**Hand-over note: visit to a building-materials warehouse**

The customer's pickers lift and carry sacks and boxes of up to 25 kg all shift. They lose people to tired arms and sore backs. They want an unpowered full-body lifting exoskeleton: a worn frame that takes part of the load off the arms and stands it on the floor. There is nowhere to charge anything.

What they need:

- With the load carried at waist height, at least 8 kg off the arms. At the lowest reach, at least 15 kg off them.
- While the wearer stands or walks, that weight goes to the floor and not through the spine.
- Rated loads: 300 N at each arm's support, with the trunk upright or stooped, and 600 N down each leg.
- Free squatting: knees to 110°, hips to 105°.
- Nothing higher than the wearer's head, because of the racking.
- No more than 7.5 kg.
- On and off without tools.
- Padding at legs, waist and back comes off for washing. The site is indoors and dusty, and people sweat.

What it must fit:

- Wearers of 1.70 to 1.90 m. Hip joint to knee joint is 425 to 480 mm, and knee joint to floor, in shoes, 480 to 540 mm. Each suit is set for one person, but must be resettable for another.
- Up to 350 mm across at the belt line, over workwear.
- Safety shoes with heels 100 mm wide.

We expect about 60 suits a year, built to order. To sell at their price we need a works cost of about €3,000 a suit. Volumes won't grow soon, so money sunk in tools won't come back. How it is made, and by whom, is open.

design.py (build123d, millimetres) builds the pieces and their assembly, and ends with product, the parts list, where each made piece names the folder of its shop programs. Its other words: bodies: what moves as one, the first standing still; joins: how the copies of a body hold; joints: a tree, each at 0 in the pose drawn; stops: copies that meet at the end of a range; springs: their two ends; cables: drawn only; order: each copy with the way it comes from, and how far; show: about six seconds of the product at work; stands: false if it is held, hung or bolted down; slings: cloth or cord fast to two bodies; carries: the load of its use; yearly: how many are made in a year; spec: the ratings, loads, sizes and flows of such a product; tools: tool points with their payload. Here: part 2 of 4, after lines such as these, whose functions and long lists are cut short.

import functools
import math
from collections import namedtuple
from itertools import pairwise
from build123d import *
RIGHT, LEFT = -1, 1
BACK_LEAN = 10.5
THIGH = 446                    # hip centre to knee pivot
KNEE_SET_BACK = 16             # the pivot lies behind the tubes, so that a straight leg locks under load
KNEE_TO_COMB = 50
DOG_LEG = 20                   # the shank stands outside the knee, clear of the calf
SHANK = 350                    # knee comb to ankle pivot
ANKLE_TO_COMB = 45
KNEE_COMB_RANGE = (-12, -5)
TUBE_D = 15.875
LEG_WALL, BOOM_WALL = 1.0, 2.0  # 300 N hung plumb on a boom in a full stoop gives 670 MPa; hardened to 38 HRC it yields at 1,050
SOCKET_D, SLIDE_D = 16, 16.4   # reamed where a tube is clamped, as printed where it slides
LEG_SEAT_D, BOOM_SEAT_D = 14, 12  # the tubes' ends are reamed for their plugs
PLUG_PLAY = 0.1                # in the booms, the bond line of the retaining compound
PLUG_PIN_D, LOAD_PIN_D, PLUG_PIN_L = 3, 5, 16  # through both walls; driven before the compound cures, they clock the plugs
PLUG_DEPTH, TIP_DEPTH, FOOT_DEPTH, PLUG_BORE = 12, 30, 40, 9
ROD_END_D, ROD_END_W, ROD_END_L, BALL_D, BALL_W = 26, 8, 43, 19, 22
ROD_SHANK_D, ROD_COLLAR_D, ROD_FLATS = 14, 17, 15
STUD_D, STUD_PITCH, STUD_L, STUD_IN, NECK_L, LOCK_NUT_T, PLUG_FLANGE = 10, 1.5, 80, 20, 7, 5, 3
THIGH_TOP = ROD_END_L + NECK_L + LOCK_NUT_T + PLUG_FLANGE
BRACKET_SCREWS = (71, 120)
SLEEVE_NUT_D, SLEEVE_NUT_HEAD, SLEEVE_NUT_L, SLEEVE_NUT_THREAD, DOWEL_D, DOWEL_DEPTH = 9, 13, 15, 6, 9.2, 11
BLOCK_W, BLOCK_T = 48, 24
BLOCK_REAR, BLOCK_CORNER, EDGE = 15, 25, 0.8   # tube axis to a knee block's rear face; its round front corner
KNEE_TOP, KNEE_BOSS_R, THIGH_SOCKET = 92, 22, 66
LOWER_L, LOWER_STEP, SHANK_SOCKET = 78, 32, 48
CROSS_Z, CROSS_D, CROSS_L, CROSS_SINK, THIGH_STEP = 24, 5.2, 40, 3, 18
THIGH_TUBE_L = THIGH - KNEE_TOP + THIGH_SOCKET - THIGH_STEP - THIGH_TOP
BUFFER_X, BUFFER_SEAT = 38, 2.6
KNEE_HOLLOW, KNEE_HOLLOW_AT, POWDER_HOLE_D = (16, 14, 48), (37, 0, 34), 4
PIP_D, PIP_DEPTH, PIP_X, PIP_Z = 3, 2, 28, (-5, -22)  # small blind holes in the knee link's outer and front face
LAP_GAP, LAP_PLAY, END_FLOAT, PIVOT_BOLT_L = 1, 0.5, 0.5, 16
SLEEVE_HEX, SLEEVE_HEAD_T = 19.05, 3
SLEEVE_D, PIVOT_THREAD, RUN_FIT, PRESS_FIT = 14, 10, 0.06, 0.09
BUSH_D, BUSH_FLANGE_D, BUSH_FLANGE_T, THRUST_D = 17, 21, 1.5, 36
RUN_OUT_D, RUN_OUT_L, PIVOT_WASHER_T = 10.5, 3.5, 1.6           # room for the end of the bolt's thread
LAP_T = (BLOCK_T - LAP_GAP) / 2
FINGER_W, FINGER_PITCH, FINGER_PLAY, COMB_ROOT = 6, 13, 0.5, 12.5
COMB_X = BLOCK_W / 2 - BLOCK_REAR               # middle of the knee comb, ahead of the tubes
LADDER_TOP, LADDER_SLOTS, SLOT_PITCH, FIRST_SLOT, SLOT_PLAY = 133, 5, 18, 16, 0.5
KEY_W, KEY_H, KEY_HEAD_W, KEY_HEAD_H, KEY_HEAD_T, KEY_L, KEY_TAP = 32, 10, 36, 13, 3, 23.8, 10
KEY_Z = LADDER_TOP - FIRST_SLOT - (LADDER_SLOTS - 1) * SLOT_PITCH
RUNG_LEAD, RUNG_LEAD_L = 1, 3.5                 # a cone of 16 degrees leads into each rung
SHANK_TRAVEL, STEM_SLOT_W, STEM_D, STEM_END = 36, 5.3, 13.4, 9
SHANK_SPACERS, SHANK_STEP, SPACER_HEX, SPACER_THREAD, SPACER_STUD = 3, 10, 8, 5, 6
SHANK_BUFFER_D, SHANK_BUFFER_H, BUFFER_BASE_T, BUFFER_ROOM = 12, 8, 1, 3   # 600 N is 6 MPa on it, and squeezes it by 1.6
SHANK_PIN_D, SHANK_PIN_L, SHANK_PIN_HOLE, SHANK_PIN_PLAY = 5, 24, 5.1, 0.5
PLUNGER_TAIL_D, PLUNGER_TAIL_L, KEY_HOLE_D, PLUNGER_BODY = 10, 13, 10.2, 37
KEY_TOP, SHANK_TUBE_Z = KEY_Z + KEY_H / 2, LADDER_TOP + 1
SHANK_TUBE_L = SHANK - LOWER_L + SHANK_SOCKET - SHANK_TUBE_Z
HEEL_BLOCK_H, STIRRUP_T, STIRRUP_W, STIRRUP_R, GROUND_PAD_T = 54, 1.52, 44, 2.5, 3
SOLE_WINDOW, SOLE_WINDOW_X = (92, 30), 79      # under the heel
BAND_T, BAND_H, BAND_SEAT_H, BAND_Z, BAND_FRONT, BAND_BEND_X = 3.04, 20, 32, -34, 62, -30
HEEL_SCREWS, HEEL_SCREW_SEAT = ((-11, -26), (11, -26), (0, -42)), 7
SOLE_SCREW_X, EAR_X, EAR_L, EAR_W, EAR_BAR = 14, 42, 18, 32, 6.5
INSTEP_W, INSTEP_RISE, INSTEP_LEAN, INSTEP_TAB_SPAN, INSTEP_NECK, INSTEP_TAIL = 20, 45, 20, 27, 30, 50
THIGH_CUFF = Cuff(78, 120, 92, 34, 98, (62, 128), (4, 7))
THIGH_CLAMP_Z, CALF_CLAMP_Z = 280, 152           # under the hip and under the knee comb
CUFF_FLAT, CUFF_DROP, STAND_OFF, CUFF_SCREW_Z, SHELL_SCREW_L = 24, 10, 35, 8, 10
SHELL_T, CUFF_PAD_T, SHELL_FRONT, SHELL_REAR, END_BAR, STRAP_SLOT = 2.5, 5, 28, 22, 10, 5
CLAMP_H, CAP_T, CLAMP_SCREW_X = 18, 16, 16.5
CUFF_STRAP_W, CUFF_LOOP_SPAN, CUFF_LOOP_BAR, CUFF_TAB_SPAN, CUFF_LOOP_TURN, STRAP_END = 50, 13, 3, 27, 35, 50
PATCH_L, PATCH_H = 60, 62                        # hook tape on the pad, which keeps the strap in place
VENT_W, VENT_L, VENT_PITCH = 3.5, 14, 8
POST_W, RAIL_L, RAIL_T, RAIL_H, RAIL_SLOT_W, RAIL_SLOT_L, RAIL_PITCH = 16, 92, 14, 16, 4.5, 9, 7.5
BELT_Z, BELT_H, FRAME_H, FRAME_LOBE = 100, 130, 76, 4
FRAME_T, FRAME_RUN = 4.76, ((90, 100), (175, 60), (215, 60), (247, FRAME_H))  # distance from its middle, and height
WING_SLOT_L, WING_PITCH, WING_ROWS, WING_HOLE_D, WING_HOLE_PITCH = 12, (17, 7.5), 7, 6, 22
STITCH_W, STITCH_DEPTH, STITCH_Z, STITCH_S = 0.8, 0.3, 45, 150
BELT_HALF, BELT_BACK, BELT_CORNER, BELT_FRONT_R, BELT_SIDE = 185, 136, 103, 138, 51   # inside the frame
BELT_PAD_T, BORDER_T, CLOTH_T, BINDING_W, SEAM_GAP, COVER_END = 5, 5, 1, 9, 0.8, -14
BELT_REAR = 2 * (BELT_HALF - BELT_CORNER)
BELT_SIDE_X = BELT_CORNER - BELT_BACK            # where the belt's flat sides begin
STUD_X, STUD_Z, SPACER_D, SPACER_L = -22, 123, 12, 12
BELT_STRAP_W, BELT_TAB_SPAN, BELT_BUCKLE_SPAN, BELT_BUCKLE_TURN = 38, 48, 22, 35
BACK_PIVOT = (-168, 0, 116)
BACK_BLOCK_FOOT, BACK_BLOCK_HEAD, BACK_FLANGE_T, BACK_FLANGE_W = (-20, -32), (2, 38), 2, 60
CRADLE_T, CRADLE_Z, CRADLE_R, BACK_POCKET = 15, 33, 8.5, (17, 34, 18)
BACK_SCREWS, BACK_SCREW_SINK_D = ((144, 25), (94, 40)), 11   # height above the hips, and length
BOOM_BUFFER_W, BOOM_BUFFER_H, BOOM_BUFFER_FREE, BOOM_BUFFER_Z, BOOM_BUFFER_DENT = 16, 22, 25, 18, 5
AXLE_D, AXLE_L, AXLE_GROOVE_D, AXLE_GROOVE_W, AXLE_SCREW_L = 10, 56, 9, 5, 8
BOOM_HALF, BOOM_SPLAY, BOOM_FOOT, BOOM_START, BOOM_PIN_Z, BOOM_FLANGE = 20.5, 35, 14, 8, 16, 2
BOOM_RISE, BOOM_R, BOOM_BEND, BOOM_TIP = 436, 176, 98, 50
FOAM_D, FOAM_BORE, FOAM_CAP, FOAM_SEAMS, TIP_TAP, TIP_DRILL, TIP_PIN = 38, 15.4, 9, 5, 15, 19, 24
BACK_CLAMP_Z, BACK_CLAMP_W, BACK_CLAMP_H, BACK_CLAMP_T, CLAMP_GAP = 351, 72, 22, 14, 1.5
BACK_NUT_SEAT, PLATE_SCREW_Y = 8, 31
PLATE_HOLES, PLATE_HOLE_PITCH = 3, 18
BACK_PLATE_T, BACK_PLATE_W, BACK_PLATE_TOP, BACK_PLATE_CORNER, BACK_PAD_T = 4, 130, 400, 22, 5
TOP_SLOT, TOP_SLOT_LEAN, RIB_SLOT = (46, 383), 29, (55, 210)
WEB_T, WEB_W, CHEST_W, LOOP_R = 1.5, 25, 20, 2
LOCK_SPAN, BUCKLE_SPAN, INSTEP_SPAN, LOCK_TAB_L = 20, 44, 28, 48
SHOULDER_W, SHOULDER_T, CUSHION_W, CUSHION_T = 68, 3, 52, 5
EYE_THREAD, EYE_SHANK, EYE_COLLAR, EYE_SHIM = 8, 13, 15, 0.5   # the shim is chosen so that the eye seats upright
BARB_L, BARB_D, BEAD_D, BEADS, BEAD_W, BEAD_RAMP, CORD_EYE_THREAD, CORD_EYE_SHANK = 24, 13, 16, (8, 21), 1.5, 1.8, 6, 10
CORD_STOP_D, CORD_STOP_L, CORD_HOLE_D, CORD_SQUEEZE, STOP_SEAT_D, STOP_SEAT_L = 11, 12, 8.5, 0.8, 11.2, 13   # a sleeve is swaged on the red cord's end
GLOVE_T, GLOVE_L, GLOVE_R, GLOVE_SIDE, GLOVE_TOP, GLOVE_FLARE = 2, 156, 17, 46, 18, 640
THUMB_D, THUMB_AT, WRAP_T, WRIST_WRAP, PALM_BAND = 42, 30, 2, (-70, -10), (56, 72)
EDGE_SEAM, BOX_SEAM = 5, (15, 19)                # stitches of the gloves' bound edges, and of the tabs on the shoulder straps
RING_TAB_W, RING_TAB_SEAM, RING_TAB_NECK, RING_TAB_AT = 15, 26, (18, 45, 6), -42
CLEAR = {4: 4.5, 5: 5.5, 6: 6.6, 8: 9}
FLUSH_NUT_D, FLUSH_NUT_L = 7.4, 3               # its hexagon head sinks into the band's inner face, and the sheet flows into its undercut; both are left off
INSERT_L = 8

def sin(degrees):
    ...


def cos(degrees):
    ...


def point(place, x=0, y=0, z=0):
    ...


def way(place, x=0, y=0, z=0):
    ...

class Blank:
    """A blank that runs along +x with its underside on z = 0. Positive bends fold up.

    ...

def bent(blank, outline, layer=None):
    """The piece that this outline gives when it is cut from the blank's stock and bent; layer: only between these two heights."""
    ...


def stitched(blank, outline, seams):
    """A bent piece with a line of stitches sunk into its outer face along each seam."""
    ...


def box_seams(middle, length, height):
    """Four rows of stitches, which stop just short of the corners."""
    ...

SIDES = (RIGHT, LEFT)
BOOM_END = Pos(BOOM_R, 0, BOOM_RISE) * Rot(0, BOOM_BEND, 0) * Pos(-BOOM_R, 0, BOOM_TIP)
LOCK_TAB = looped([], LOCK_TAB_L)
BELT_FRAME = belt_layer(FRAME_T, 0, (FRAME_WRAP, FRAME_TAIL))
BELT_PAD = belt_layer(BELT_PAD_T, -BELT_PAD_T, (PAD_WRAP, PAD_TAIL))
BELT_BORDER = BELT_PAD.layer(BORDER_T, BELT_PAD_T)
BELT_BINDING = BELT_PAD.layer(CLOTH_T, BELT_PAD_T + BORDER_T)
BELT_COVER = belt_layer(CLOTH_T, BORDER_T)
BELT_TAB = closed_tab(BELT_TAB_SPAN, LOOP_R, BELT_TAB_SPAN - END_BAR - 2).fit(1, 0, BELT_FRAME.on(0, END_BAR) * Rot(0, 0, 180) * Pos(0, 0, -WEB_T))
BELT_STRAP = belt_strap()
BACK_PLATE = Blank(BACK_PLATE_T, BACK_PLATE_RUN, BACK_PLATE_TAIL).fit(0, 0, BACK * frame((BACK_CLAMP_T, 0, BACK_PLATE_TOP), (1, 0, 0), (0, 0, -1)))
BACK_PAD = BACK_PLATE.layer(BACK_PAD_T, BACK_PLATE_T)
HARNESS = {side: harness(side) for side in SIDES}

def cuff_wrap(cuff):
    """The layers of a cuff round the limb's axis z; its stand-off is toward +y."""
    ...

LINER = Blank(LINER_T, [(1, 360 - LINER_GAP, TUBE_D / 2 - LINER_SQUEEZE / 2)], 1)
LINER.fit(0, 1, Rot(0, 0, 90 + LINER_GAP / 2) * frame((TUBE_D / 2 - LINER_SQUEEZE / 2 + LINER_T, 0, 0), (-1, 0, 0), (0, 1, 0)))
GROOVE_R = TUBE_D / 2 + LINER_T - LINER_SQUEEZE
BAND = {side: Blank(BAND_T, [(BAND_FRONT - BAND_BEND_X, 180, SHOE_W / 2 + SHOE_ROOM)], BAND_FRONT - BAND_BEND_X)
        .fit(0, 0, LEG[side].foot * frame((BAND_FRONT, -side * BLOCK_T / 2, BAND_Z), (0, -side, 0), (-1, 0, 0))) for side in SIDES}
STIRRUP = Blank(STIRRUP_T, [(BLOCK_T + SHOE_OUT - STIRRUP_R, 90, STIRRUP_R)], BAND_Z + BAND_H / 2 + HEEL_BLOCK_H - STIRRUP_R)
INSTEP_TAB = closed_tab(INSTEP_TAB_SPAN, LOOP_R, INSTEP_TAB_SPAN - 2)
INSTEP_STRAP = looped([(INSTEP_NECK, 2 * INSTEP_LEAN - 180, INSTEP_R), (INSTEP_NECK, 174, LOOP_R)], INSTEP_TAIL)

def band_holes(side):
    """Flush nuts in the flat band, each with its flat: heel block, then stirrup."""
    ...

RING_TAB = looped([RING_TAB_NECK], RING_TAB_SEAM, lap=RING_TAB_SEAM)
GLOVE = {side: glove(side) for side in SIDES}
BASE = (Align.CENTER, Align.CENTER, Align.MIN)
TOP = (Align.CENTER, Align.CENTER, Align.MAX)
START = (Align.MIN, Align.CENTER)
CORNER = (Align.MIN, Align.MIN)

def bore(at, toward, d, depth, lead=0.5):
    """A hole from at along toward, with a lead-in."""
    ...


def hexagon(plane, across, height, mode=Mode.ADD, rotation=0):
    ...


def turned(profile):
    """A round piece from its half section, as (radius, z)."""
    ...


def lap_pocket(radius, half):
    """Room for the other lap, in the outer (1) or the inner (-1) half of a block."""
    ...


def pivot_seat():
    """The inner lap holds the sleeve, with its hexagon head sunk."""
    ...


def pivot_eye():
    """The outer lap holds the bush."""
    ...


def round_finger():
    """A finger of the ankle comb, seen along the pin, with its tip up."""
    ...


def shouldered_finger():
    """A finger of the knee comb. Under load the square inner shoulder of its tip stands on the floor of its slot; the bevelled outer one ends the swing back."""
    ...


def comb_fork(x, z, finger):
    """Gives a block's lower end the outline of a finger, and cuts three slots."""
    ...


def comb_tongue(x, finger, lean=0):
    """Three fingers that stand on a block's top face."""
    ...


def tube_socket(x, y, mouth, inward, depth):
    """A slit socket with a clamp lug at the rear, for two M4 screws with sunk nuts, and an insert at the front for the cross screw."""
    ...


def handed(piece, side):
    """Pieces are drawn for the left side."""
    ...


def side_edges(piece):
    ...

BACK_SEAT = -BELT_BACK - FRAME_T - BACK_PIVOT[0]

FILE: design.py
# ---- Printed blocks of the legs
def make_knee_upper(side):
    """The pivot is the origin; the lower face ahead of the boss is the straight leg's stop. Its front is hollow, and the powder is blown out by way of buffer seat and socket."""
    rear = KNEE_SET_BACK - BLOCK_REAR
    with BuildPart() as piece:
        with BuildSketch(Plane.XZ) as profile:
            with Locations((rear, 0)):
                Rectangle(BLOCK_W, KNEE_TOP, align=CORNER)
            fillet(profile.vertices().group_by(Axis.Y)[-1].sort_by(Axis.X)[-1], BLOCK_CORNER)
            Circle(KNEE_BOSS_R)
        extrude(amount=BLOCK_T / 2, both=True)
        chamfer(side_edges(piece), EDGE)
        lap_pocket(KNEE_BOSS_R, 1)
        pivot_seat()
        tube_socket(KNEE_SET_BACK, 0, KNEE_TOP, -1, THIGH_SOCKET)
        bore((BUFFER_X, 0, 0), (0, 0, 1), 11, BUFFER_SEAT, lead=0)
        with BuildSketch(Plane(KNEE_HOLLOW_AT)):
            RectangleRounded(*KNEE_HOLLOW[:2], 3)
        extrude(amount=KNEE_HOLLOW[2] / 2, both=True, mode=Mode.SUBTRACT)
        bore((BUFFER_X, 0, 0), (0, 0, 1), POWDER_HOLE_D, KNEE_HOLLOW_AT[2], lead=0)
        bore((KNEE_SET_BACK, 0, KNEE_HOLLOW_AT[2]), (1, 0, 0), POWDER_HOLE_D, KNEE_HOLLOW_AT[0] - KNEE_SET_BACK, lead=0)
    return handed(piece, side)


def make_knee_link(side):
    with BuildPart() as piece:
        with BuildSketch(Plane.XZ):
            with Locations((KNEE_SET_BACK - BLOCK_REAR, -KNEE_TO_COMB - BLOCK_T)):
                Rectangle(BLOCK_W, KNEE_TO_COMB + BLOCK_T, align=CORNER)
            Circle(KNEE_BOSS_R)
        extrude(amount=BLOCK_T / 2, both=True)
        chamfer(side_edges(piece), EDGE)
        lap_pocket(KNEE_BOSS_R, -1)
        pivot_eye()
        comb_fork(KNEE_SET_BACK + COMB_X, -KNEE_TO_COMB, shouldered_finger())
        bore((PIP_X, BLOCK_T / 2, PIP_Z[0]), (0, -1, 0), PIP_D, PIP_DEPTH, lead=0)
        bore((KNEE_SET_BACK - BLOCK_REAR + BLOCK_W, 0, PIP_Z[1]), (-1, 0, 0), PIP_D, PIP_DEPTH, lead=0)
    return handed(piece, side)


def make_knee_lower(side):
    """The comb's axis is x; the block steps outward to the shank tube's socket. Its top face and fingers lean, so that they are square to the link on the stop."""
    half, lean = BLOCK_T / 2, -KNEE_COMB_RANGE[0]
    top = [(y * cos(lean) + COMB_ROOT * sin(lean), y * sin(lean) - COMB_ROOT * cos(lean)) for y in (half, -half)]
    with BuildPart() as piece:
        with BuildSketch(Plane.YZ.offset(COMB_X)) as profile:
            Polygon(*top, (DOG_LEG - half, -LOWER_STEP - 14), (DOG_LEG - half, -LOWER_L),
                    (DOG_LEG + half, -LOWER_L), (DOG_LEG + half, -LOWER_STEP + 2), align=None)
            fillet([v for v in profile.vertices() if -LOWER_L + 1 < v.Y < -2 * COMB_ROOT], 12)
        extrude(amount=BLOCK_W / 2, both=True)
        with BuildSketch(Plane.XZ) as outline:
            with Locations((-BLOCK_REAR, -LOWER_L)):
                Rectangle(BLOCK_W, LOWER_L, align=CORNER)
            fillet(outline.vertices().group_by(Axis.Y)[0].sort_by(Axis.X)[-1], BLOCK_CORNER)
        extrude(amount=BLOCK_W, both=True, mode=Mode.INTERSECT)
        comb_tongue(COMB_X, shouldered_finger(), lean)
        tube_socket(0, DOG_LEG, -LOWER_L, 1, SHANK_SOCKET)
    return handed(piece, side)


def make_ladder_block(side):
    """The ankle pivot is the origin. The plunger stands in the bore on the key, which goes in any of the five slots."""
    with BuildPart() as piece:
        with BuildSketch(Plane.XZ):
            Rectangle(BLOCK_W, LADDER_TOP, align=(Align.CENTER, Align.MIN))
            Circle(BLOCK_W / 2)
        extrude(amount=BLOCK_T / 2, both=True)
        chamfer(side_edges(piece), EDGE)
        with Locations((0, -LAP_GAP / 2, 0)):
            Box(2 * BLOCK_W, BLOCK_T, BLOCK_W + 4 * LAP_PLAY, align=(Align.CENTER, Align.MIN, Align.CENTER), mode=Mode.SUBTRACT)
        pivot_seat()
        bore((0, 0, LADDER_TOP), (0, 0, -1), SLIDE_D, LADDER_TOP - KEY_Z, lead=0.8)
        with BuildSketch(Plane.XZ):
            with Locations(*((0, KEY_Z + SLOT_PLAY / 2 + i * SLOT_PITCH) for i in range(LADDER_SLOTS))):
                SlotOverall(KEY_W + SLOT_PLAY, KEY_H + SLOT_PLAY)
        extrude(amount=BLOCK_T, both=True, mode=Mode.SUBTRACT)
        bore((0, 0, KEY_Z), (0, 0, -1), PLUNGER_TAIL_D + 1, PLUNGER_TAIL_L - KEY_H / 2 + 1.5, lead=0)
        with Locations(*((0, 0, KEY_Z - KEY_H / 2 + i * SLOT_PITCH) for i in range(1, LADDER_SLOTS))):
            Cone(SLIDE_D / 2, SLIDE_D / 2 + RUNG_LEAD, RUNG_LEAD_L, align=TOP, mode=Mode.SUBTRACT)
    return handed(piece, side)


def make_ankle_link(side):
    with BuildPart() as piece:
        with BuildSketch(Plane.XZ):
            Rectangle(BLOCK_W, ANKLE_TO_COMB + BLOCK_T, align=(Align.CENTER, Align.MAX))
            Circle(BLOCK_W / 2)
        extrude(amount=BLOCK_T / 2, both=True)
        chamfer(side_edges(piece), EDGE)
        with Locations((0, LAP_GAP / 2, 0)):
            Box(2 * BLOCK_W, BLOCK_T, BLOCK_W + 4 * LAP_PLAY, align=(Align.CENTER, Align.MAX, Align.CENTER), mode=Mode.SUBTRACT)
        pivot_eye()
        comb_fork(0, -ANKLE_TO_COMB, round_finger())
    return handed(piece, side)


def make_heel_block():
    """Counterbored toward +y; turned round, it serves the right foot."""
    with BuildPart() as piece:
        with Locations((0, 0, -COMB_ROOT)):
            Box(BLOCK_W, BLOCK_T, HEEL_BLOCK_H - COMB_ROOT, align=TOP)
        chamfer(piece.edges().filter_by(Axis.Z), EDGE)
        comb_tongue(0, round_finger())
        for x, z in HEEL_SCREWS:
            bore((x, BLOCK_T / 2, z), (0, -1, 0), CLEAR[4], BLOCK_T, lead=0)
            bore((x, BLOCK_T / 2, z), (0, -1, 0), 8, HEEL_SCREW_SEAT, lead=0.3)
        for x in (-SOLE_SCREW_X, SOLE_SCREW_X):  # seats of the inserts
            bore((x, 0, -HEEL_BLOCK_H), (0, 0, 1), 5, INSERT_L + 1.5, lead=0.3)
    return piece.part


def clamp_groove():
    """The seat of tube and liner, with blind holes that shut in the shank's pin"""
    Cylinder(GROOVE_R, 2 * CLAMP_H, mode=Mode.SUBTRACT)
    Cylinder((SHANK_PIN_D + SHANK_PIN_PLAY) / 2, SHANK_PIN_L + SHANK_PIN_PLAY, rotation=(90, 0, 0), mode=Mode.SUBTRACT)


def make_cuff_stand_off():
    """A saddle on the tube's inner side, and a post with a ribbed rail that carries the cuff's shell; the rail is fixed in its middle setting"""
    with BuildPart() as piece:
        Box(BLOCK_W, CAP_T, CLAMP_H, align=(Align.CENTER, Align.MAX, Align.CENTER))
        chamfer(piece.edges().filter_by(Axis.Y), EDGE)
        with Locations((0, -STAND_OFF, -CUFF_DROP)):
            Box(POST_W, STAND_OFF - GROOVE_R - 1, 2 * CUFF_SCREW_Z + 14, align=(Align.CENTER, Align.MIN, Align.CENTER))
        with BuildSketch(Plane.XY.offset(-CUFF_DROP)):
            with Locations((0, RAIL_T / 2 - STAND_OFF)):
                RectangleRounded(RAIL_L, RAIL_T, 1)
                with Locations(*((sign * (RAIL_L / 2 - (i + 0.7) * RAIL_PITCH), 0) for sign in (-1, 1) for i in range(4))):
                    RectangleRounded(RAIL_SLOT_W, RAIL_SLOT_L, 1, mode=Mode.SUBTRACT)
        extrude(amount=RAIL_H / 2, both=True)
        clamp_groove()
        for sign in (-1, 1):  # seats of the inserts
            bore((sign * CLAMP_SCREW_X, 0, 0), (0, -1, 0), 6, INSERT_L + 3, lead=0.3)
            bore((0, -STAND_OFF, sign * CUFF_SCREW_Z - CUFF_DROP), (0, 1, 0), 5, INSERT_L + 2, lead=0.3)
    return piece.part


def make_cuff_cap():
    with BuildPart() as piece:
        Box(BLOCK_W, CAP_T, CLAMP_H, align=(Align.CENTER, Align.MIN, Align.CENTER))
        chamfer(piece.edges().filter_by(Axis.Y), EDGE)
        clamp_groove()
        for x in (-CLAMP_SCREW_X, CLAMP_SCREW_X):
            bore((x, CAP_T, 0), (0, -1, 0), CLEAR[5], CAP_T, lead=0.3)
    return piece.part


# ---- Printed clamp of the back
def back_clamp_half(toward):
    with BuildPart() as piece:
        with Locations((toward * (BACK_CLAMP_T + CLAMP_GAP / 2) / 2, 0, 0)):
            Box(BACK_CLAMP_T - CLAMP_GAP / 2, BACK_CLAMP_W, BACK_CLAMP_H)
        chamfer(piece.edges().filter_by(Axis.X), EDGE)
        with Locations((0, -BOOM_HALF), (0, BOOM_HALF)):
            Cylinder(TUBE_D / 2, 2 * BACK_CLAMP_H, mode=Mode.SUBTRACT)
        bore((toward * BACK_CLAMP_T, 0, 0), (-toward, 0, 0), CLEAR[6], BACK_CLAMP_T, lead=0.3)
    return piece.part


def make_back_clamp_cap():
    return back_clamp_half(-1)


def make_back_clamp_base():
    """Its nut is sunk, so that nothing stands out toward the wearer; two inserts take the back plate's screws"""
    with BuildPart() as piece:
        add(back_clamp_half(1))
        hexagon(Plane.YZ.offset(BACK_CLAMP_T), 10.3, -BACK_NUT_SEAT, Mode.SUBTRACT)
        for y in (-PLATE_SCREW_Y, PLATE_SCREW_Y):
            bore((BACK_CLAMP_T, y, 0), (-1, 0, 0), 5, INSERT_L + 1, lead=0.3)
    return piece.part


# ---- Tubes and turned pieces
LEG_PLUG_D, BOOM_PLUG_D = LEG_SEAT_D - PLUG_PLAY, BOOM_SEAT_D - PLUG_PLAY
SEAT_SPARE = 2
THIGH_HOLES = [THIGH_TOP + KNEE_TOP - THIGH - CROSS_Z + step for step in (0, THIGH_STEP)]
SHANK_HOLE = SHANK_TUBE_L - SHANK_SOCKET + CROSS_Z
SHANK_PIN_Z = SHANK - CALF_CLAMP_Z - SHANK_TUBE_Z   # the calf clamp covers the pin


def make_thigh_tube():
    with BuildPart() as piece:
        Cylinder(TUBE_D / 2, THIGH_TUBE_L, align=TOP)
        Hole(TUBE_D / 2 - LEG_WALL)
        bore((0, 0, 0), (0, 0, -1), LEG_SEAT_D, PLUG_DEPTH + SEAT_SPARE, lead=0)
        for z in THIGH_HOLES:
            bore((-TUBE_D, 0, z), (1, 0, 0), CROSS_D, 2 * TUBE_D, lead=0)
    return piece.part


def make_shank_tube():
    with BuildPart() as piece:
        Cylinder(TUBE_D / 2, SHANK_TUBE_L, align=BASE)
        Hole(TUBE_D / 2 - LEG_WALL)
        bore((0, -TUBE_D, SHANK_PIN_Z), (0, 1, 0), SHANK_PIN_HOLE, 2 * TUBE_D, lead=0)
        bore((-TUBE_D, 0, SHANK_HOLE), (1, 0, 0), CROSS_D, 2 * TUBE_D, lead=0)
    return piece.part


def boom_path(start, tip):
    with BuildLine(Plane.XZ, mode=Mode.PRIVATE) as path:
        if start < BOOM_RISE:
            Line((0, start), (0, BOOM_RISE))
        arc = JernArc((0, BOOM_RISE), (0, 1), BOOM_R, -BOOM_BEND)
        if tip:
            Line(arc @ 1, arc @ 1 + (arc % 1) * tip)
    return path.wire()


def axle_way(side):
    """In a boom's own frame, the way along the axle to the other boom."""
    return way(Rot(0, 0, -side * BOOM_SPLAY), y=-side)


def make_boom(side):
    """It begins above the axle, on the shoulder of its foot."""
    with BuildPart() as piece:
        with BuildSketch(Plane.XY.offset(BOOM_START)):
            Circle(TUBE_D / 2)
            Circle(TUBE_D / 2 - BOOM_WALL, mode=Mode.SUBTRACT)
        sweep(path=boom_path(BOOM_START, BOOM_TIP))
        bore((0, 0, BOOM_START), (0, 0, 1), BOOM_SEAT_D, FOOT_DEPTH + SEAT_SPARE, lead=0)
        bore(BOOM_END.position, way(BOOM_END, z=-1), BOOM_SEAT_D, TIP_DEPTH + SEAT_SPARE, lead=0)
        bore(Vector(0, 0, BOOM_PIN_Z) - axle_way(side) * TUBE_D, axle_way(side), LOAD_PIN_D, 2 * TUBE_D, lead=0)
        bore(point(BOOM_END, 0, -TUBE_D, -TIP_PIN), (0, 1, 0), PLUG_PIN_D, 2 * TUBE_D, lead=0)
    return piece.part


def plug_profile(spigot_d, flange, depth):
    """A tube's end plug: its flange lies under z = 0, its spigot above."""
    return [(0, -flange), (TUBE_D / 2 - 0.5, -flange), (TUBE_D / 2, 0.5 - flange), (TUBE_D / 2, 0), (spigot_d / 2, 0),
            (spigot_d / 2, depth - 0.8), (spigot_d / 2 - 0.8, depth), (0, depth)]


FOOT_HOLLOW = 25


def make_thigh_plug():
    """A tube end, TIG-welded all round and dressed flush. The stud is turned in it to the thigh's length and the leg's toe-out, and locked by a nut."""
    with BuildPart() as piece:
        add(turned(plug_profile(LEG_PLUG_D, PLUG_FLANGE, PLUG_DEPTH)))
        Hole(STUD_D / 2)
    return piece.part


# The slot is so long that the pin never reaches its bottom, with all spacers out and the buffer squeezed
STEM_TOP = SHANK_TUBE_Z + SHANK_PIN_Z - KEY_TOP + SHANK_TRAVEL + STEM_END
STEM_SLOT_L = SHANK_TRAVEL + SHANK_SPACERS * SHANK_STEP + BUFFER_ROOM + SHANK_PIN_D
STEM_SLOT_Z = STEM_TOP - STEM_END - (STEM_SLOT_L - SHANK_PIN_D) / 2
SHANK_SPACER_Z = KEY_TOP + STEM_TOP + SHANK_BUFFER_H + BUFFER_BASE_T
SHANK_PLUG_Z = SHANK_SPACER_Z + SHANK_SPACERS * SHANK_STEP
SHANK_PLUG_L, SHANK_PLUG_HOLE = SHANK_TUBE_Z + SHANK_TUBE_L - SHANK_PLUG_Z, SHANK_TUBE_Z + SHANK_HOLE - SHANK_PLUG_Z
SHANK_PLUG_TAP, SHANK_PLUG_BORE = SPACER_STUD + 4, 4.2


def make_shank_plug():
    """It lies in the tube's upper end, where the cross screw keeps it, and bears on the floor of the knee block's socket. Spacers or buffer are screwed into it"""
    with BuildPart() as piece:
        Cylinder(STEM_D / 2, SHANK_PLUG_L, align=BASE)
        chamfer(piece.edges().filter_by(GeomType.CIRCLE), 0.5)
        bore((0, 0, 0), (0, 0, 1), SHANK_PLUG_BORE, SHANK_PLUG_L, lead=0)
        bore((0, 0, 0), (0, 0, 1), SPACER_THREAD, SHANK_PLUG_TAP, lead=0)
        bore((-TUBE_D, 0, SHANK_PLUG_HOLE), (1, 0, 0), CLEAR[5], 2 * TUBE_D, lead=0)
    return piece.part


def make_shank_plunger():
    """Its shoulder stands on the key at z = 0, and the key's screw goes into its tail. In stance the buffer bears on the end of its stem."""
    tail, body, stem = PLUNGER_TAIL_D / 2, TUBE_D / 2, STEM_D / 2
    with BuildPart() as piece:
        add(turned([(0, -PLUNGER_TAIL_L), (tail - 0.8, -PLUNGER_TAIL_L), (tail, 0.8 - PLUNGER_TAIL_L), (tail, 0), (body - 0.5, 0), (body, 0.5), (body, PLUNGER_BODY),
                    (stem, PLUNGER_BODY), (stem, STEM_TOP - 3), (stem - 0.8, STEM_TOP), (0, STEM_TOP)]))
        with BuildSketch(Plane.XZ):
            with Locations((0, STEM_SLOT_Z)):
                SlotOverall(STEM_SLOT_L, STEM_SLOT_W, rotation=90)
        extrude(amount=TUBE_D, both=True, mode=Mode.SUBTRACT)
        bore((0, -TUBE_D, -KEY_H / 2), (0, 1, 0), CLEAR[5], 2 * TUBE_D, lead=0)
    return piece.part


def make_boom_foot():
    """Its shoulder is z = 0. The axle passes across its head, and an M5 set screw comes up from below; its spigot backs the tube up past the cradle."""
    head = BOOM_FOOT + BOOM_START
    with BuildPart() as piece:
        add(turned(plug_profile(BOOM_PLUG_D, head, FOOT_DEPTH)))
        bore((0, 0, FOOT_DEPTH), (0, 0, -1), PLUG_BORE, FOOT_HOLLOW, lead=0)
        bore((0, -TUBE_D, -BOOM_START), (0, 1, 0), AXLE_D, 2 * TUBE_D, lead=0)
        bore((0, -TUBE_D, BOOM_PIN_Z - BOOM_START), (0, 1, 0), LOAD_PIN_D, 2 * TUBE_D, lead=0)
        bore((0, 0, -head), (0, 0, 1), 5, BOOM_FOOT, lead=0)
    return piece.part


def make_boom_tip():
    with BuildPart() as piece:
        add(turned(plug_profile(BOOM_PLUG_D, BOOM_FLANGE, TIP_DEPTH)))
        bore((0, 0, -BOOM_FLANGE), (0, 0, 1), EYE_THREAD, TIP_TAP, lead=0)
        bore((0, 0, -BOOM_FLANGE), (0, 0, 1), 6.8, TIP_DRILL, lead=0)
        bore((0, -TUBE_D, TIP_PIN), (0, 1, 0), PLUG_PIN_D, 2 * TUBE_D, lead=0)
    return piece.part


def make_back_axle():
    """The set screws sit in its two grooves."""
    r, end = (AXLE_D - RUN_FIT) / 2, AXLE_L / 2
    half = [(r, BOOM_HALF - AXLE_GROOVE_W / 2), (AXLE_GROOVE_D / 2, BOOM_HALF - AXLE_GROOVE_W / 2), (AXLE_GROOVE_D / 2, BOOM_HALF + AXLE_GROOVE_W / 2),
            (r, BOOM_HALF + AXLE_GROOVE_W / 2), (r, end - 0.5), (r - 0.5, end), (0, end)]
    return turned([(x, -z) for x, z in half[::-1]] + half)


SLEEVE_L = BLOCK_T + END_FLOAT


def make_pivot_sleeve():
    """Its knurled seat is pressed through the inner lap. The bolt draws a washer on to its end with 8 N m, so it can't pinch the joint."""
    seat, run = (SLEEVE_D + PRESS_FIT) / 2, (SLEEVE_D - RUN_FIT) / 2
    with BuildPart() as piece:
        hexagon(Plane.XY, SLEEVE_HEX, SLEEVE_HEAD_T)
        add(turned([(0, 0), (seat, 0), (seat, LAP_T - 0.3), (run, LAP_T), (run, SLEEVE_L - 0.3), (run - 0.3, SLEEVE_L), (0, SLEEVE_L)]))
        Hole(PIVOT_THREAD / 2)
        bore((0, 0, SLEEVE_L), (0, 0, -1), RUN_OUT_D, RUN_OUT_L, lead=0)
    return piece.part


def make_pivot_bush():
    """Its seat is knurled, and the bolt's washer keeps its flange."""
    seat = (BUSH_D + PRESS_FIT) / 2
    return turned([(SLEEVE_D / 2 + 0.3, 0), (seat - 0.4, 0), (seat, 0.7), (seat, LAP_T - BUSH_FLANGE_T), (BUSH_FLANGE_D / 2, LAP_T - BUSH_FLANGE_T),
                   (BUSH_FLANGE_D / 2, LAP_T), (SLEEVE_D / 2, LAP_T), (SLEEVE_D / 2, 0.3)])


def sleeve_nut_profile():
    """Its outside from the head on, as (radius, z); the top of its countersunk head is z = 0."""
    r, seat, head = SLEEVE_NUT_D / 2, (DOWEL_D + PRESS_FIT) / 2, SLEEVE_NUT_HEAD / 2
    return [(head - 0.2, 0), (head - 0.2, 0.2), (seat, head - seat), (seat, FRAME_T - 0.2), (r, FRAME_T + 0.1), (r, SLEEVE_NUT_L - 0.4), (r - 0.4, SLEEVE_NUT_L)]


def make_sleeve_nut():
    """Its knurl cuts into the frame and holds some 20 N m, so its screw is tightened (9 N m) and undone from outside alone."""
    return turned([(SLEEVE_NUT_THREAD / 2, 0), *sleeve_nut_profile(), (SLEEVE_NUT_THREAD / 2, SLEEVE_NUT_L)])


def barb_profile():
    """The outside of a tether's plug as (radius, z), from its outer end."""
    seat, bead, (first, second) = BARB_D / 2, BEAD_D / 2, BEADS
    return [(seat - 0.3, 0), (seat, 0.3), (seat, first), (bead, first), (bead, first + BEAD_W), (seat, first + BEAD_W + BEAD_RAMP),
            (seat, second - BEAD_RAMP), (bead, second), (bead, second + BEAD_W), (seat, BARB_L)]


def tether_plug(hole):
    with BuildPart() as piece:
        add(turned([(hole / 2, 0), *barb_profile(), (hole / 2, BARB_L)]))
        bore((0, 0, BARB_L), (0, 0, -1), STOP_SEAT_D, STOP_SEAT_L, lead=0)
    return piece.part


def make_cord_plug():
    """The tether's upper plug. The red cord passes it, and its stop sleeve stands in the counterbore"""
    return tether_plug(CORD_HOLE_D)


def make_eye_plug():
    """The tether's lower plug, tapped for its eye"""
    return tether_plug(CORD_EYE_THREAD)


def make_stud_spacer():
    r = SPACER_D / 2
    return turned([(CLEAR[5] / 2, 0), (r, 0), (r, SPACER_L - 1), (r - 1, SPACER_L), (CLEAR[5] / 2, SPACER_L)])


def make_length_key():
    """Its head lies on z = 0; the screw from the inner side goes through its end into the plunger's tail."""
    with BuildPart() as piece:
        with BuildSketch():
            SlotOverall(KEY_W, KEY_H)
        extrude(amount=KEY_L)
        chamfer(piece.edges().group_by(Axis.Z)[-1], 0.5)
        with BuildSketch():
            SlotOverall(KEY_HEAD_W, KEY_HEAD_H)
        extrude(amount=-KEY_HEAD_T)
        chamfer(piece.edges().group_by(Axis.Z)[0], 0.5)
        bore((0, 0, KEY_L), (0, 0, -1), 5, KEY_TAP, lead=0)
        bore((0, 0, KEY_L), (0, 0, -1), 4.2, KEY_TAP + 3, lead=0)
        bore((0, -KEY_H / 2, BLOCK_T / 2), (0, 1, 0), KEY_HOLE_D, KEY_H, lead=0)
    return piece.part


# ---- Pieces cut from sheet, cloth and webbing: each pattern gives a blank and its outline
def webbing(blank, width):
    with BuildSketch() as flat:
        Rectangle(blank.length, width, align=START)
    return blank, flat.face()


def padding(blank, height, corner):
    with BuildSketch() as flat:
        RectangleRounded(blank.length, height, corner, align=START)
    return blank, flat.face()


def butt_seam(blank, width):
    """Where the two ends of a rim meet."""
    with Locations((blank.length, 0)):
        Rectangle(2 * width + 2, SEAM_GAP, mode=Mode.SUBTRACT)


def binding(blank, height, corner):
    """The tape round a pad's edge, as one flat rim"""
    with BuildSketch() as flat:
        RectangleRounded(blank.length, height, corner, align=START)
        with Locations((BINDING_W, 0)):
            RectangleRounded(blank.length - 2 * BINDING_W, height - 2 * BINDING_W, corner - BINDING_W, align=START, mode=Mode.SUBTRACT)
        butt_seam(blank, BINDING_W)
    return blank, flat.face()


def vents(middle, columns, rows):
    """A field of slots that lets air through a shell."""
    with Locations(middle):
        with GridLocations(VENT_PITCH, VENT_L + 6, columns, rows):
            SlotOverall(VENT_L, VENT_W, rotation=90, mode=Mode.SUBTRACT)


def bend_middle(blank, index):
    return blank.bends[index].line * Pos(blank.bends[index].allowance / 2, 0)


def frame_outline(reach, spare):
    """From its middle; it is deepest at the rear, and rises behind the back block. In a belt's flat, up is -y."""
    lower = [(s, height / 2 + spare) for s, height in (*FRAME_RUN, (reach, FRAME_H))]
    rear = lower[0][1]
    half = [(BACK_FLANGE_W / 2 + 2, -rear - FRAME_LOBE), (BACK_FLANGE_W / 2 + 14, -rear), *((s, -y) for s, y in lower), *lower[::-1]]
    with BuildSketch(mode=Mode.PRIVATE) as outline:
        Polygon(*half, *((-s, y) for s, y in half[::-1]), align=None)
        fillet([v for v in outline.vertices() if abs(v.X) < reach - 1], 30)
        fillet([v for v in outline.vertices() if abs(v.X) > reach - 1], 12)
    return outline.sketch

def belt_spot(side, x, z):
    """The flat of the belt frame that lies at a hip, and the place of (x, z) on it."""
    return 2 + side, (x - BELT_SIDE_X if side == LEFT else BELT_SIDE_X + BELT_SIDE - x), BELT_Z - z


FRAME_NUTS = [(2, BELT_REAR / 2, BELT_Z - z) for z, _ in BACK_SCREWS] + [belt_spot(side, 0, z) for side in SIDES for z in BRACKET_SCREWS]
FRAME_STUDS = [belt_spot(side, STUD_X, STUD_Z) for side in SIDES]


def belt_frame_pattern():
    """Between the hips it lies in the belt's pocket"""
    blank = BELT_FRAME
    with BuildSketch() as flat:
        add(Pos(blank.length / 2, 0) * frame_outline(blank.length / 2, 0))
        with Locations(*(blank.mark(index, s) * Pos(0, y) for index, s, y in FRAME_STUDS)):
            Circle(2.5, mode=Mode.SUBTRACT)
        with Locations((END_BAR + STRAP_SLOT / 2, 0), (blank.length - END_BAR - STRAP_SLOT / 2, 0)):
            RectangleRounded(STRAP_SLOT, BELT_STRAP_W + 1.5, 1.6, mode=Mode.SUBTRACT)
        for side in SIDES:  # each wing has staggered vents over a row of holes
            index, s, low = belt_spot(side, 0, BRACKET_SCREWS[0])
            hip = blank.mark(index, s)
            with Locations(*(hip * Pos(side * (26 + WING_PITCH[0] * (column + row % 2 / 2)), low - WING_PITCH[1] * (row + 1.5))
                             for row in range(WING_ROWS) for column in range(4 - row % 2))):
                SlotOverall(WING_SLOT_L, VENT_W, mode=Mode.SUBTRACT)
            with Locations(*(hip * Pos(side * WING_HOLE_PITCH * i, low) for i in (1, 2, 3))):
                Circle(WING_HOLE_D / 2, mode=Mode.SUBTRACT)
    return blank, flat.face()


def belt_pad_pattern():
    return padding(BELT_PAD, BELT_H, 22)


def belt_border_pattern():
    blank = BELT_BORDER
    reach = blank.length / 2 - blank.mark(1).position.X + BELT_FRAME.mark(1).position.X + 12
    with BuildSketch() as flat:
        RectangleRounded(blank.length, BELT_H, 22, align=START)
        add(Pos(blank.length / 2, 0) * frame_outline(reach, 0.5), mode=Mode.SUBTRACT)
        butt_seam(blank, blank.length / 2 - reach)
    return blank, flat.face()


def belt_binding_pattern():
    return binding(BELT_BINDING, BELT_H, 22)


def belt_cover_pattern():
    blank, edge = BELT_COVER, COVER_END - STUD_X
    with BuildSketch() as flat:
        RectangleRounded(blank.length, BELT_H - 2 * BINDING_W - 1, 3, align=START)
        with Locations((blank.length / 2, BELT_Z - BACK_PIVOT[2] - BACK_BLOCK_FOOT[1] + 0.5)):  # the back block stands on the bare frame
            RectangleRounded(BACK_FLANGE_W + 1, BELT_H, 1, align=(Align.CENTER, Align.MAX), mode=Mode.SUBTRACT)
        with Locations(*((x, BELT_Z - STUD_Z) for x in (edge, blank.length - edge))):
            Circle(CLEAR[5] / 2, mode=Mode.SUBTRACT)
    return blank, flat.face()


def cover_stitches(blank):
    """The lines, as (start, end), along which hook tape is stitched to the cover's inner face; they are marked on it."""
    middle, gap = blank.length / 2, BACK_FLANGE_W / 2 + 4
    along = [((4, STITCH_Z), (blank.length - 4, STITCH_Z)), ((4, -STITCH_Z), (middle - gap, -STITCH_Z)), ((middle + gap, -STITCH_Z), (blank.length - 4, -STITCH_Z))]
    return along + [((middle + side * STITCH_S, 2 - STITCH_Z), (middle + side * STITCH_S, STITCH_Z - 2)) for side in SIDES]


def belt_strap_pattern():
    return webbing(BELT_STRAP, BELT_STRAP_W)


def belt_tab_pattern():
    return webbing(BELT_TAB, BELT_STRAP_W)


def back_plate_pattern():
    blank, clamp = BACK_PLATE, BACK_PLATE_TOP - BACK_CLAMP_Z
    with BuildSketch() as flat:
        RectangleRounded(blank.length, BACK_PLATE_W, BACK_PLATE_CORNER, align=START)
        for side in SIDES:
            top = Pos(BACK_PLATE_TOP - TOP_SLOT[1], side * TOP_SLOT[0]) * Rot(0, 0, -side * TOP_SLOT_LEAN) * Pos(STRAP_SLOT / 2, 0)
            rib = Pos(BACK_PLATE_TOP - RIB_SLOT[1], side * (RIB_SLOT[0] - STRAP_SLOT / 2)) * Rot(0, 0, 90)
            with Locations(top, rib):
                RectangleRounded(STRAP_SLOT, WEB_W + 3, 1.2, mode=Mode.SUBTRACT)
            with Locations((clamp, side * PLATE_SCREW_Y)):
                Circle(CLEAR[4] / 2, mode=Mode.SUBTRACT)
        with Locations(*((clamp - i * PLATE_HOLE_PITCH, 0) for i in range(PLATE_HOLES))):
            Circle(CLEAR[6] / 2, mode=Mode.SUBTRACT)
    return blank, flat.face()


def back_pad_pattern():
    """It leaves room for the straps and for the heads of the plate's screws."""
    blank, rib, half = BACK_PAD, BACK_PLATE_TOP - RIB_SLOT[1], BACK_PLATE_W / 2
    left = [(-6, 22), (38, 22), (38, half), (rib - 18, half), (rib - 18, RIB_SLOT[0] - 9), (rib + 18, RIB_SLOT[0] - 9), (rib + 18, half), (blank.length - 50, half)]
    with BuildSketch() as flat:
        Polygon(*((x, -y) for x, y in left), *left[::-1], align=None)
        fillet(flat.vertices(), 8)
        with Locations(*((BACK_PLATE_TOP - BACK_CLAMP_Z, side * PLATE_SCREW_Y) for side in SIDES)):
            Circle(5, mode=Mode.SUBTRACT)
    return blank, flat.face()


def shoulder_outline(blank, width, inset, corner):
    """Straight over the shoulder, then curving under the arm."""
    ends = [blank.mark(0, inset), blank.mark(-1, blank.tail - inset)]
    turn = max(i for i, flat in enumerate(blank.flats) if flat.start <= blank.veer[0])
    knee = blank.mark(turn, blank.veer[0] - blank.flats[turn].start)
    with BuildSketch() as flat:
        with BuildLine():
            edges = []
            for y in (-width / 2, width / 2):
                straight = Line(point(ends[0], y=y), point(knee, y=y))
                edges.append((straight @ 0, TangentArc(straight @ 1, point(ends[1], y=y), tangent=straight % 1) @ 1))
            for a, b in zip(*edges):
                Line(a, b)
        make_face()
        fillet([v for v in flat.vertices() if any((Vector(v) - end.position).length < width for end in ends)], corner)
    return blank, flat.face()


def shoulder_strap_pattern(side):
    return shoulder_outline(HARNESS[side].shoulder, SHOULDER_W, 0, 26)


def shoulder_cushion_pattern(side):
    return shoulder_outline(HARNESS[side].cushion, CUSHION_W, 8, 18)


def upper_strap_pattern(side):
    return webbing(HARNESS[side].upper, WEB_W)


def lower_strap_pattern(side):
    return webbing(HARNESS[side].lower, WEB_W)


def rib_strap_pattern(side):
    return webbing(HARNESS[side].rib, WEB_W)


def front_strap_pattern(side):
    return webbing(HARNESS[side].front, WEB_W)


def chest_strap_pattern(side):
    return webbing(HARNESS[side].chest, CHEST_W)


def lock_tab_pattern():
    return webbing(LOCK_TAB, WEB_W)


def lock_tab_seams():
    return box_seams(LOCK_TAB.mark(-1, LOCK_TAB_L - BOX_SEAM[0] / 2 - 2), *BOX_SEAM)


def cuff_shell_pattern(cuff):
    blank = cuff_wrap(cuff).shell
    with BuildSketch() as flat:
        RectangleRounded(blank.length, cuff.shell_height, 12, align=START)
        with Locations((END_BAR + STRAP_SLOT / 2, 0), (blank.length - END_BAR - STRAP_SLOT / 2, 0)):
            RectangleRounded(STRAP_SLOT, CUFF_STRAP_W + 4, 1.5, mode=Mode.SUBTRACT)
        with Locations(*(blank.mark(1, CUFF_FLAT / 2) * Pos(0, y) for y in (-CUFF_SCREW_Z, CUFF_SCREW_Z))):
            Circle(CLEAR[4] / 2, mode=Mode.SUBTRACT)
        vents(bend_middle(blank, 1), cuff.slots[0], 2)
        vents(blank.mark(1, -VENT_PITCH * (cuff.slots[1] / 2 + 0.5)), cuff.slots[1], 2)
    return blank, flat.face()


def cuff_pad_pattern(cuff):
    return padding(cuff_wrap(cuff).pad, cuff.height, 18)


def cuff_pad_seams(cuff):
    return box_seams(cuff_wrap(cuff).pad.mark(1, CUFF_FLAT / 2), PATCH_L, PATCH_H)


def cuff_binding_pattern(cuff):
    return binding(cuff_wrap(cuff).binding, cuff.height, 18)


def cuff_strap_pattern(cuff):
    return webbing(cuff_wrap(cuff).strap, CUFF_STRAP_W)


def cuff_tab_pattern():
    return webbing(cuff_wrap(THIGH_CUFF).tab, CUFF_STRAP_W)


def heel_band_pattern(side):
    """Each leg ends in a slanted ear, with a slot for its instep tab."""
    blank, end = BAND[side], BAND_FRONT - EAR_X
    ears = [Pos(end, 0) * Rot(0, 0, 180 + side * INSTEP_RISE), Pos(blank.length - end, 0) * Rot(0, 0, -side * INSTEP_RISE)]
    with BuildSketch() as flat:
        with Locations((end, 0)):
            Rectangle(blank.length - 2 * end, BAND_H, align=START)
        with Locations((BAND_FRONT, 0)):
            Rectangle(BLOCK_W - 4, BAND_SEAT_H)
        with Locations(*ears):
            Rectangle(EAR_L, EAR_W)
        fillet(flat.vertices(), 2)
        with Locations(*(ear * Pos(EAR_L / 2 - EAR_BAR - STRAP_SLOT / 2, 0) for ear in ears)):
            RectangleRounded(STRAP_SLOT, INSTEP_W + 3, 1.5, mode=Mode.SUBTRACT)
        with Locations(*(blank.mark(index, s) * Pos(0, y) for index, s, y in band_holes(side))):
            Circle(FLUSH_NUT_D / 2, mode=Mode.SUBTRACT)
    return blank, flat.face()


STIRRUP_HOLE = BAND_Z + HEEL_BLOCK_H - STIRRUP_R


def sole_window():
    with Locations((SOLE_WINDOW_X, 0)):
        RectangleRounded(*SOLE_WINDOW, 8, mode=Mode.SUBTRACT)


def stirrup_pattern():
    with BuildSketch() as flat:
        RectangleRounded(STIRRUP.length, STIRRUP_W, 3, align=START)
        with Locations((BLOCK_T / 2, -SOLE_SCREW_X), (BLOCK_T / 2, SOLE_SCREW_X), STIRRUP.mark(1, STIRRUP_HOLE).position):
            Circle(CLEAR[4] / 2, mode=Mode.SUBTRACT)
        sole_window()
    return STIRRUP, flat.face()


def ground_pad_pattern():
    """Rubber under the stirrup"""
    with BuildSketch() as flat:
        RectangleRounded(STIRRUP.straights[0], STIRRUP_W, 3, align=START)
        with Locations((BLOCK_T / 2, -SOLE_SCREW_X), (BLOCK_T / 2, SOLE_SCREW_X)):
            Circle(4.5, mode=Mode.SUBTRACT)
        sole_window()
    return Blank(GROUND_PAD_T), flat.face()


def thrust_washer_pattern():
    with BuildSketch() as flat:
        Circle(THRUST_D / 2)
        Circle(SLEEVE_D / 2 + 0.2, mode=Mode.SUBTRACT)
    return Blank(LAP_GAP), flat.face()


def clamp_liner_pattern():
    """The shank's pin passes its hole, and the gap between its ends."""
    with BuildSketch() as flat:
        Rectangle(LINER.length, CLAMP_H - 2, align=START)
        with Locations((LINER.length / 2, 0)):
            Circle(CLEAR[6] / 2, mode=Mode.SUBTRACT)
    return LINER, flat.face()


def instep_tab_pattern():
    return webbing(INSTEP_TAB, INSTEP_W)


def instep_strap_pattern():
    return webbing(INSTEP_STRAP, INSTEP_W)


def glove_arc(blank, along, inset=0):
    """Three points of the line round the hand that lies so far along it."""
    return [point(station, y=-blank.side * along) for station in (blank.mark(0, inset), blank.mark(2, GLOVE_SIDE / 2), blank.mark(-1, blank.tail - inset))]


def thumb_hole(blank):
    return point(blank.mark(1, -5), y=-blank.side * THUMB_AT)


def glove_outline(blank, wrist, knuckles, thumb=False):
    """A piece of a ring, from so far along the hand to so far."""
    with BuildSketch() as flat:
        with BuildLine():
            arcs = [ThreePointArc(*glove_arc(blank, along)) for along in (wrist, knuckles)]
            for end in (0, 1):
                Line(arcs[0] @ end, arcs[1] @ end)
        make_face()
        if thumb:
            with Locations(thumb_hole(blank)):
                Circle(THUMB_D / 2, mode=Mode.SUBTRACT)
    return blank, flat.face()


def edge_seams(blank, wrist, knuckles):
    return [Edge.make_three_point_arc(*glove_arc(blank, along, 2)) for along in (wrist + EDGE_SEAM, knuckles - EDGE_SEAM)]


def glove_pattern(side):
    return glove_outline(GLOVE[side].body, -GLOVE_L / 2, GLOVE_L / 2, thumb=True)


def glove_seams(side):
    blank = GLOVE[side].body
    thumb = [Edge.make_circle(THUMB_D / 2 + EDGE_SEAM - 1, Plane(thumb_hole(blank)), start + 2, start + 178) for start in (0, 180)]
    return edge_seams(blank, -GLOVE_L / 2, GLOVE_L / 2) + thumb


def wrist_wrap_seams(side):
    return edge_seams(GLOVE[side].wrap, *WRIST_WRAP)


def wrist_wrap_pattern(side):
    return glove_outline(GLOVE[side].wrap, *WRIST_WRAP)


def palm_band_pattern(side):
    return glove_outline(GLOVE[side].wrap, *PALM_BAND)


def ring_tab_pattern():
    return webbing(RING_TAB, RING_TAB_W)


FRAME_NUT_SEATS = [BELT_FRAME.on(index, s) * Pos(0, y) for index, s, y in FRAME_NUTS]
COUNTERSINK = (SLEEVE_NUT_HEAD - SLEEVE_NUT_D) / 2


def make_belt_frame():
    """The holes of the sleeve nuts are drilled and countersunk after rolling, so that the hips lie in line."""
    with BuildPart() as piece:
        add(bent(*belt_frame_pattern()))
        for seat in (BELT_FRAME.place.inverse() * seat for seat in FRAME_NUT_SEATS):
            bore(seat.position, way(seat, z=1), DOWEL_D, FRAME_T, COUNTERSINK)
    return piece.part


def make_belt_pad():
    return bent(*belt_pad_pattern())


def make_belt_border():
    return bent(*belt_border_pattern())


def make_belt_binding():
    return bent(*belt_binding_pattern())


def make_belt_cover():
    skin = BELT_COVER.layer(2 * STITCH_DEPTH, CLOTH_T - STITCH_DEPTH)
    with BuildPart() as piece:
        add(bent(*belt_cover_pattern()))
        for (x0, y0), (x1, y1) in cover_stitches(skin):
            stitch = Pos((x0 + x1) / 2, (y0 + y1) / 2) * Face.make_rect(x1 - x0 + STITCH_W, y1 - y0 + STITCH_W)
            add(Pos(0, 0, CLOTH_T - STITCH_DEPTH) * bent(skin, stitch), mode=Mode.SUBTRACT)
    return piece.part


def make_belt_strap():
    return bent(*belt_strap_pattern())


def make_belt_tab():
    return bent(*belt_tab_pattern())


def make_back_plate():
    return bent(*back_plate_pattern())


def make_back_pad():
    return bent(*back_pad_pattern())


def make_shoulder_strap(side):
    return bent(*shoulder_strap_pattern(side))


def make_shoulder_cushion(side):
    return bent(*shoulder_cushion_pattern(side))


def make_upper_strap(side):
    return bent(*upper_strap_pattern(side))


def make_lower_strap(side):
    return bent(*lower_strap_pattern(side))


def make_rib_strap(side):
    return bent(*rib_strap_pattern(side))


def make_front_strap(side):
    return bent(*front_strap_pattern(side))


def make_chest_strap(side):
    return bent(*chest_strap_pattern(side))


def make_lock_tab():
    return stitched(*lock_tab_pattern(), lock_tab_seams())


def make_cuff_shell(cuff):
    return bent(*cuff_shell_pattern(cuff))


def make_cuff_pad(cuff):
    return stitched(*cuff_pad_pattern(cuff), cuff_pad_seams(cuff))


def make_cuff_binding(cuff):
    return bent(*cuff_binding_pattern(cuff))


def make_cuff_strap(cuff):
    return bent(*cuff_strap_pattern(cuff))


def make_cuff_tab():
    return bent(*cuff_tab_pattern())


def make_heel_band(side):
    return bent(*heel_band_pattern(side))


def make_stirrup():
    return bent(*stirrup_pattern())


def make_ground_pad():
    return bent(*ground_pad_pattern())


def make_thrust_washer():
    return bent(*thrust_washer_pattern())


def make_clamp_liner():
    return bent(*clamp_liner_pattern())


def make_instep_tab():
    return bent(*instep_tab_pattern())


def make_instep_strap():
    return bent(*instep_strap_pattern())


def make_glove(side):
    return stitched(*glove_pattern(side), glove_seams(side))


def make_wrist_wrap(side):
    return stitched(*wrist_wrap_pattern(side), wrist_wrap_seams(side))


def make_palm_band(side):
    return bent(*palm_band_pattern(side))


def make_ring_tab():
    return bent(*ring_tab_pattern())


# ---- Standard parts
def screw_shank(d, length):
    return [(d / 2, 0), (d / 2, 0.6 - length), (d / 2 - 0.6, -length), (0, -length)]


@functools.cache
def button_screw(d, length):
    across, high, key = {4: (7.6, 2.2, 2.5), 5: (9.5, 2.75, 3), 6: (10.5, 3.3, 4)}[d]
    with BuildPart() as piece:
        with BuildSketch(Plane.XZ):
            with BuildLine():
                Polyline((across / 2, 0.15 * high), (across / 2, 0), *screw_shank(d, length), (0, high), (0.62 * key, high))
                RadiusArc((0.62 * key, high), (across / 2, 0.15 * high), 0.7 * across)
            make_face()
        revolve(axis=Axis.Z)
        hexagon(Plane.XY.offset(high), key, -0.6 * high, Mode.SUBTRACT)
    return piece.part


@functools.cache
def cap_screw(d, length):
    across, key = 1.75 * d, 0.75 * d
    with BuildPart() as piece:
        add(turned([(0, d), (across / 2 - d / 10, d), (across / 2, 0.9 * d), (across / 2, 0), *screw_shank(d, length)]))
        hexagon(Plane.XY.offset(d), key, -0.55 * d, Mode.SUBTRACT)
    return piece.part


def hex_blank(across, high):
    """A hexagon with its corners chamfered, as on nuts and bolt heads."""
    r, edge = across / 2, across / 16
    with BuildPart() as piece:
        hexagon(Plane.XY, across, high)
        add(turned([(0, 0), (r - 0.01, 0), (1.2 * r, 1.3 * edge), (1.2 * r, high - 1.3 * edge), (r - 0.01, high), (0, high)]), mode=Mode.INTERSECT)
    return piece.part


def hex_bolt(d, length):
    with BuildPart() as piece:
        add(hex_blank(*{8: (13, 5.3), 10: (16, 6.4)}[d]))
        add(turned([(0, 0), *screw_shank(d, length)]))
    return piece.part


def nut(d, across, high, collar=0):
    with BuildPart() as piece:
        add(hex_blank(across, high))
        if collar:
            with Locations((0, 0, high)):
                Cone(0.47 * across, 0.4 * across, collar, align=BASE)
        Hole(d / 2)
    return piece.part


def washer(inside, outside, thick):
    return turned([(inside / 2, 0), (outside / 2, 0), (outside / 2, thick), (inside / 2, thick)])


def spring_pin(d):
    """As it sits in its hole, with the slit shut."""
    r, wall, end = d / 2, d / 5, PLUG_PIN_L
    return turned([(r - wall, 0), (r - 0.2, 0), (r, 0.4), (r, end - 0.4), (r - 0.2, end), (r - wall, end)])


def make_shank_pin():
    r = SHANK_PIN_D / 2
    return turned([(0, 0), (r - 0.5, 0), (r, 0.5), (r, SHANK_PIN_L - 0.5), (r - 0.5, SHANK_PIN_L), (0, SHANK_PIN_L)])


def insert(d):
    return turned([(d / 2, -INSERT_L), (d / 2 + 0.5, -INSERT_L), (d / 2 + 0.5, 0), (d / 2, 0)])


def make_belt_stud():
    return turned([(0, 0), (2.5, 0), (2.5, 29.4), (1.9, 30), (0, 30)])


def make_knurled_nut():
    return turned([(2.5, 0), (5, 0), (5, 6.5), (10, 6.5), (10, 11.5), (2.5, 11.5)])


def set_screw(d, length):
    with BuildPart() as piece:
        add(turned([(0, 0), *screw_shank(d, length)]))
        hexagon(Plane.XY, d / 2, -0.39 * length, Mode.SUBTRACT)
    return piece.part


def make_knee_buffer():
    return turned([(0, -3), (4.2, -3), (5, 0), (0, 0)])


def make_boom_buffer():
    """The axle is the y axis. It is drawn as the leaning tube squeezes it."""
    with BuildPart() as piece:
        with BuildSketch(Plane.YZ.offset(BACK_SEAT - BACK_FLANGE_T)):
            with Locations((0, BOOM_BUFFER_Z)):
                RectangleRounded(BOOM_BUFFER_W, BOOM_BUFFER_H, 3)
        extrude(amount=-BOOM_BUFFER_FREE)
        with Locations(Rot(0, BACK_LEAN, 0)):
            Cylinder(TUBE_D / 2 - 0.2, 2 * CRADLE_Z + TUBE_D, mode=Mode.SUBTRACT)
        split(bisect_by=Plane.YZ.rotated((0, BACK_LEAN, 0)).offset(TUBE_D / 2 - BOOM_BUFFER_DENT))
    return piece.part


def make_shank_buffer():
    """Its face, which meets the stem, is z = 0."""
    r = SHANK_BUFFER_D / 2
    return turned([(0, 0), (r - 0.3, 0), (r, 0.3), (r, SHANK_BUFFER_H), (0, SHANK_BUFFER_H)])


def spacer_stud(z):
    return [(r, z - along) for r, along in screw_shank(SPACER_THREAD, SPACER_STUD)]


def make_buffer_stud():
    """The steel base that the shank's buffer is cast on."""
    return turned([(0, 0), (SHANK_BUFFER_D / 2, 0), (SHANK_BUFFER_D / 2, BUFFER_BASE_T), *spacer_stud(BUFFER_BASE_T)])


def make_shank_spacer():
    with BuildPart() as piece:
        hexagon(Plane.XY, SPACER_HEX, SHANK_STEP)
        add(turned([(0, SHANK_STEP), *spacer_stud(SHANK_STEP)]))
        bore((0, 0, 0), (0, 0, 1), SPACER_THREAD, SPACER_STUD + 1, lead=0)
    return piece.part


def make_thigh_stud():
    return turned([(0, 0), (STUD_D / 2 - 0.6, 0), (STUD_D / 2, -0.6), *screw_shank(STUD_D, STUD_L)[1:]])


def make_rod_end():
    """The bolt's axis is y, and the shank points down."""
    shank, collar = ROD_SHANK_D / 2, ROD_COLLAR_D / 2
    cheek = [(ROD_FLATS / 2, -ROD_END_L), (ROD_FLATS / 2, -22), (ROD_END_W / 2, -12), (ROD_END_W / 2, 0)]
    with BuildPart() as piece:
        add(turned([(0, -8), (shank, -8), (shank, 6 - ROD_END_L), (collar, 5 - ROD_END_L), (collar, -ROD_END_L), (0, -ROD_END_L)]))
        with BuildSketch(Plane.YZ):
            Polygon(*cheek, *((-y, z) for y, z in cheek[::-1]), align=None)
        extrude(amount=ROD_END_D, both=True, mode=Mode.INTERSECT)
        Cylinder(ROD_END_D / 2, ROD_END_W, rotation=(90, 0, 0))
        Sphere(BALL_D / 2 + 0.04, rotation=(90, 0, 0), mode=Mode.SUBTRACT)
        bore((0, 0, -ROD_END_L), (0, 0, 1), STUD_D, STUD_IN, lead=0)
    return piece.part


def make_rod_end_ball():
    with BuildPart() as piece:
        Sphere(BALL_D / 2)
        Cylinder(5.25, BALL_W)
        Hole(4.03)
    return piece.part


PIN_GRIP = 22
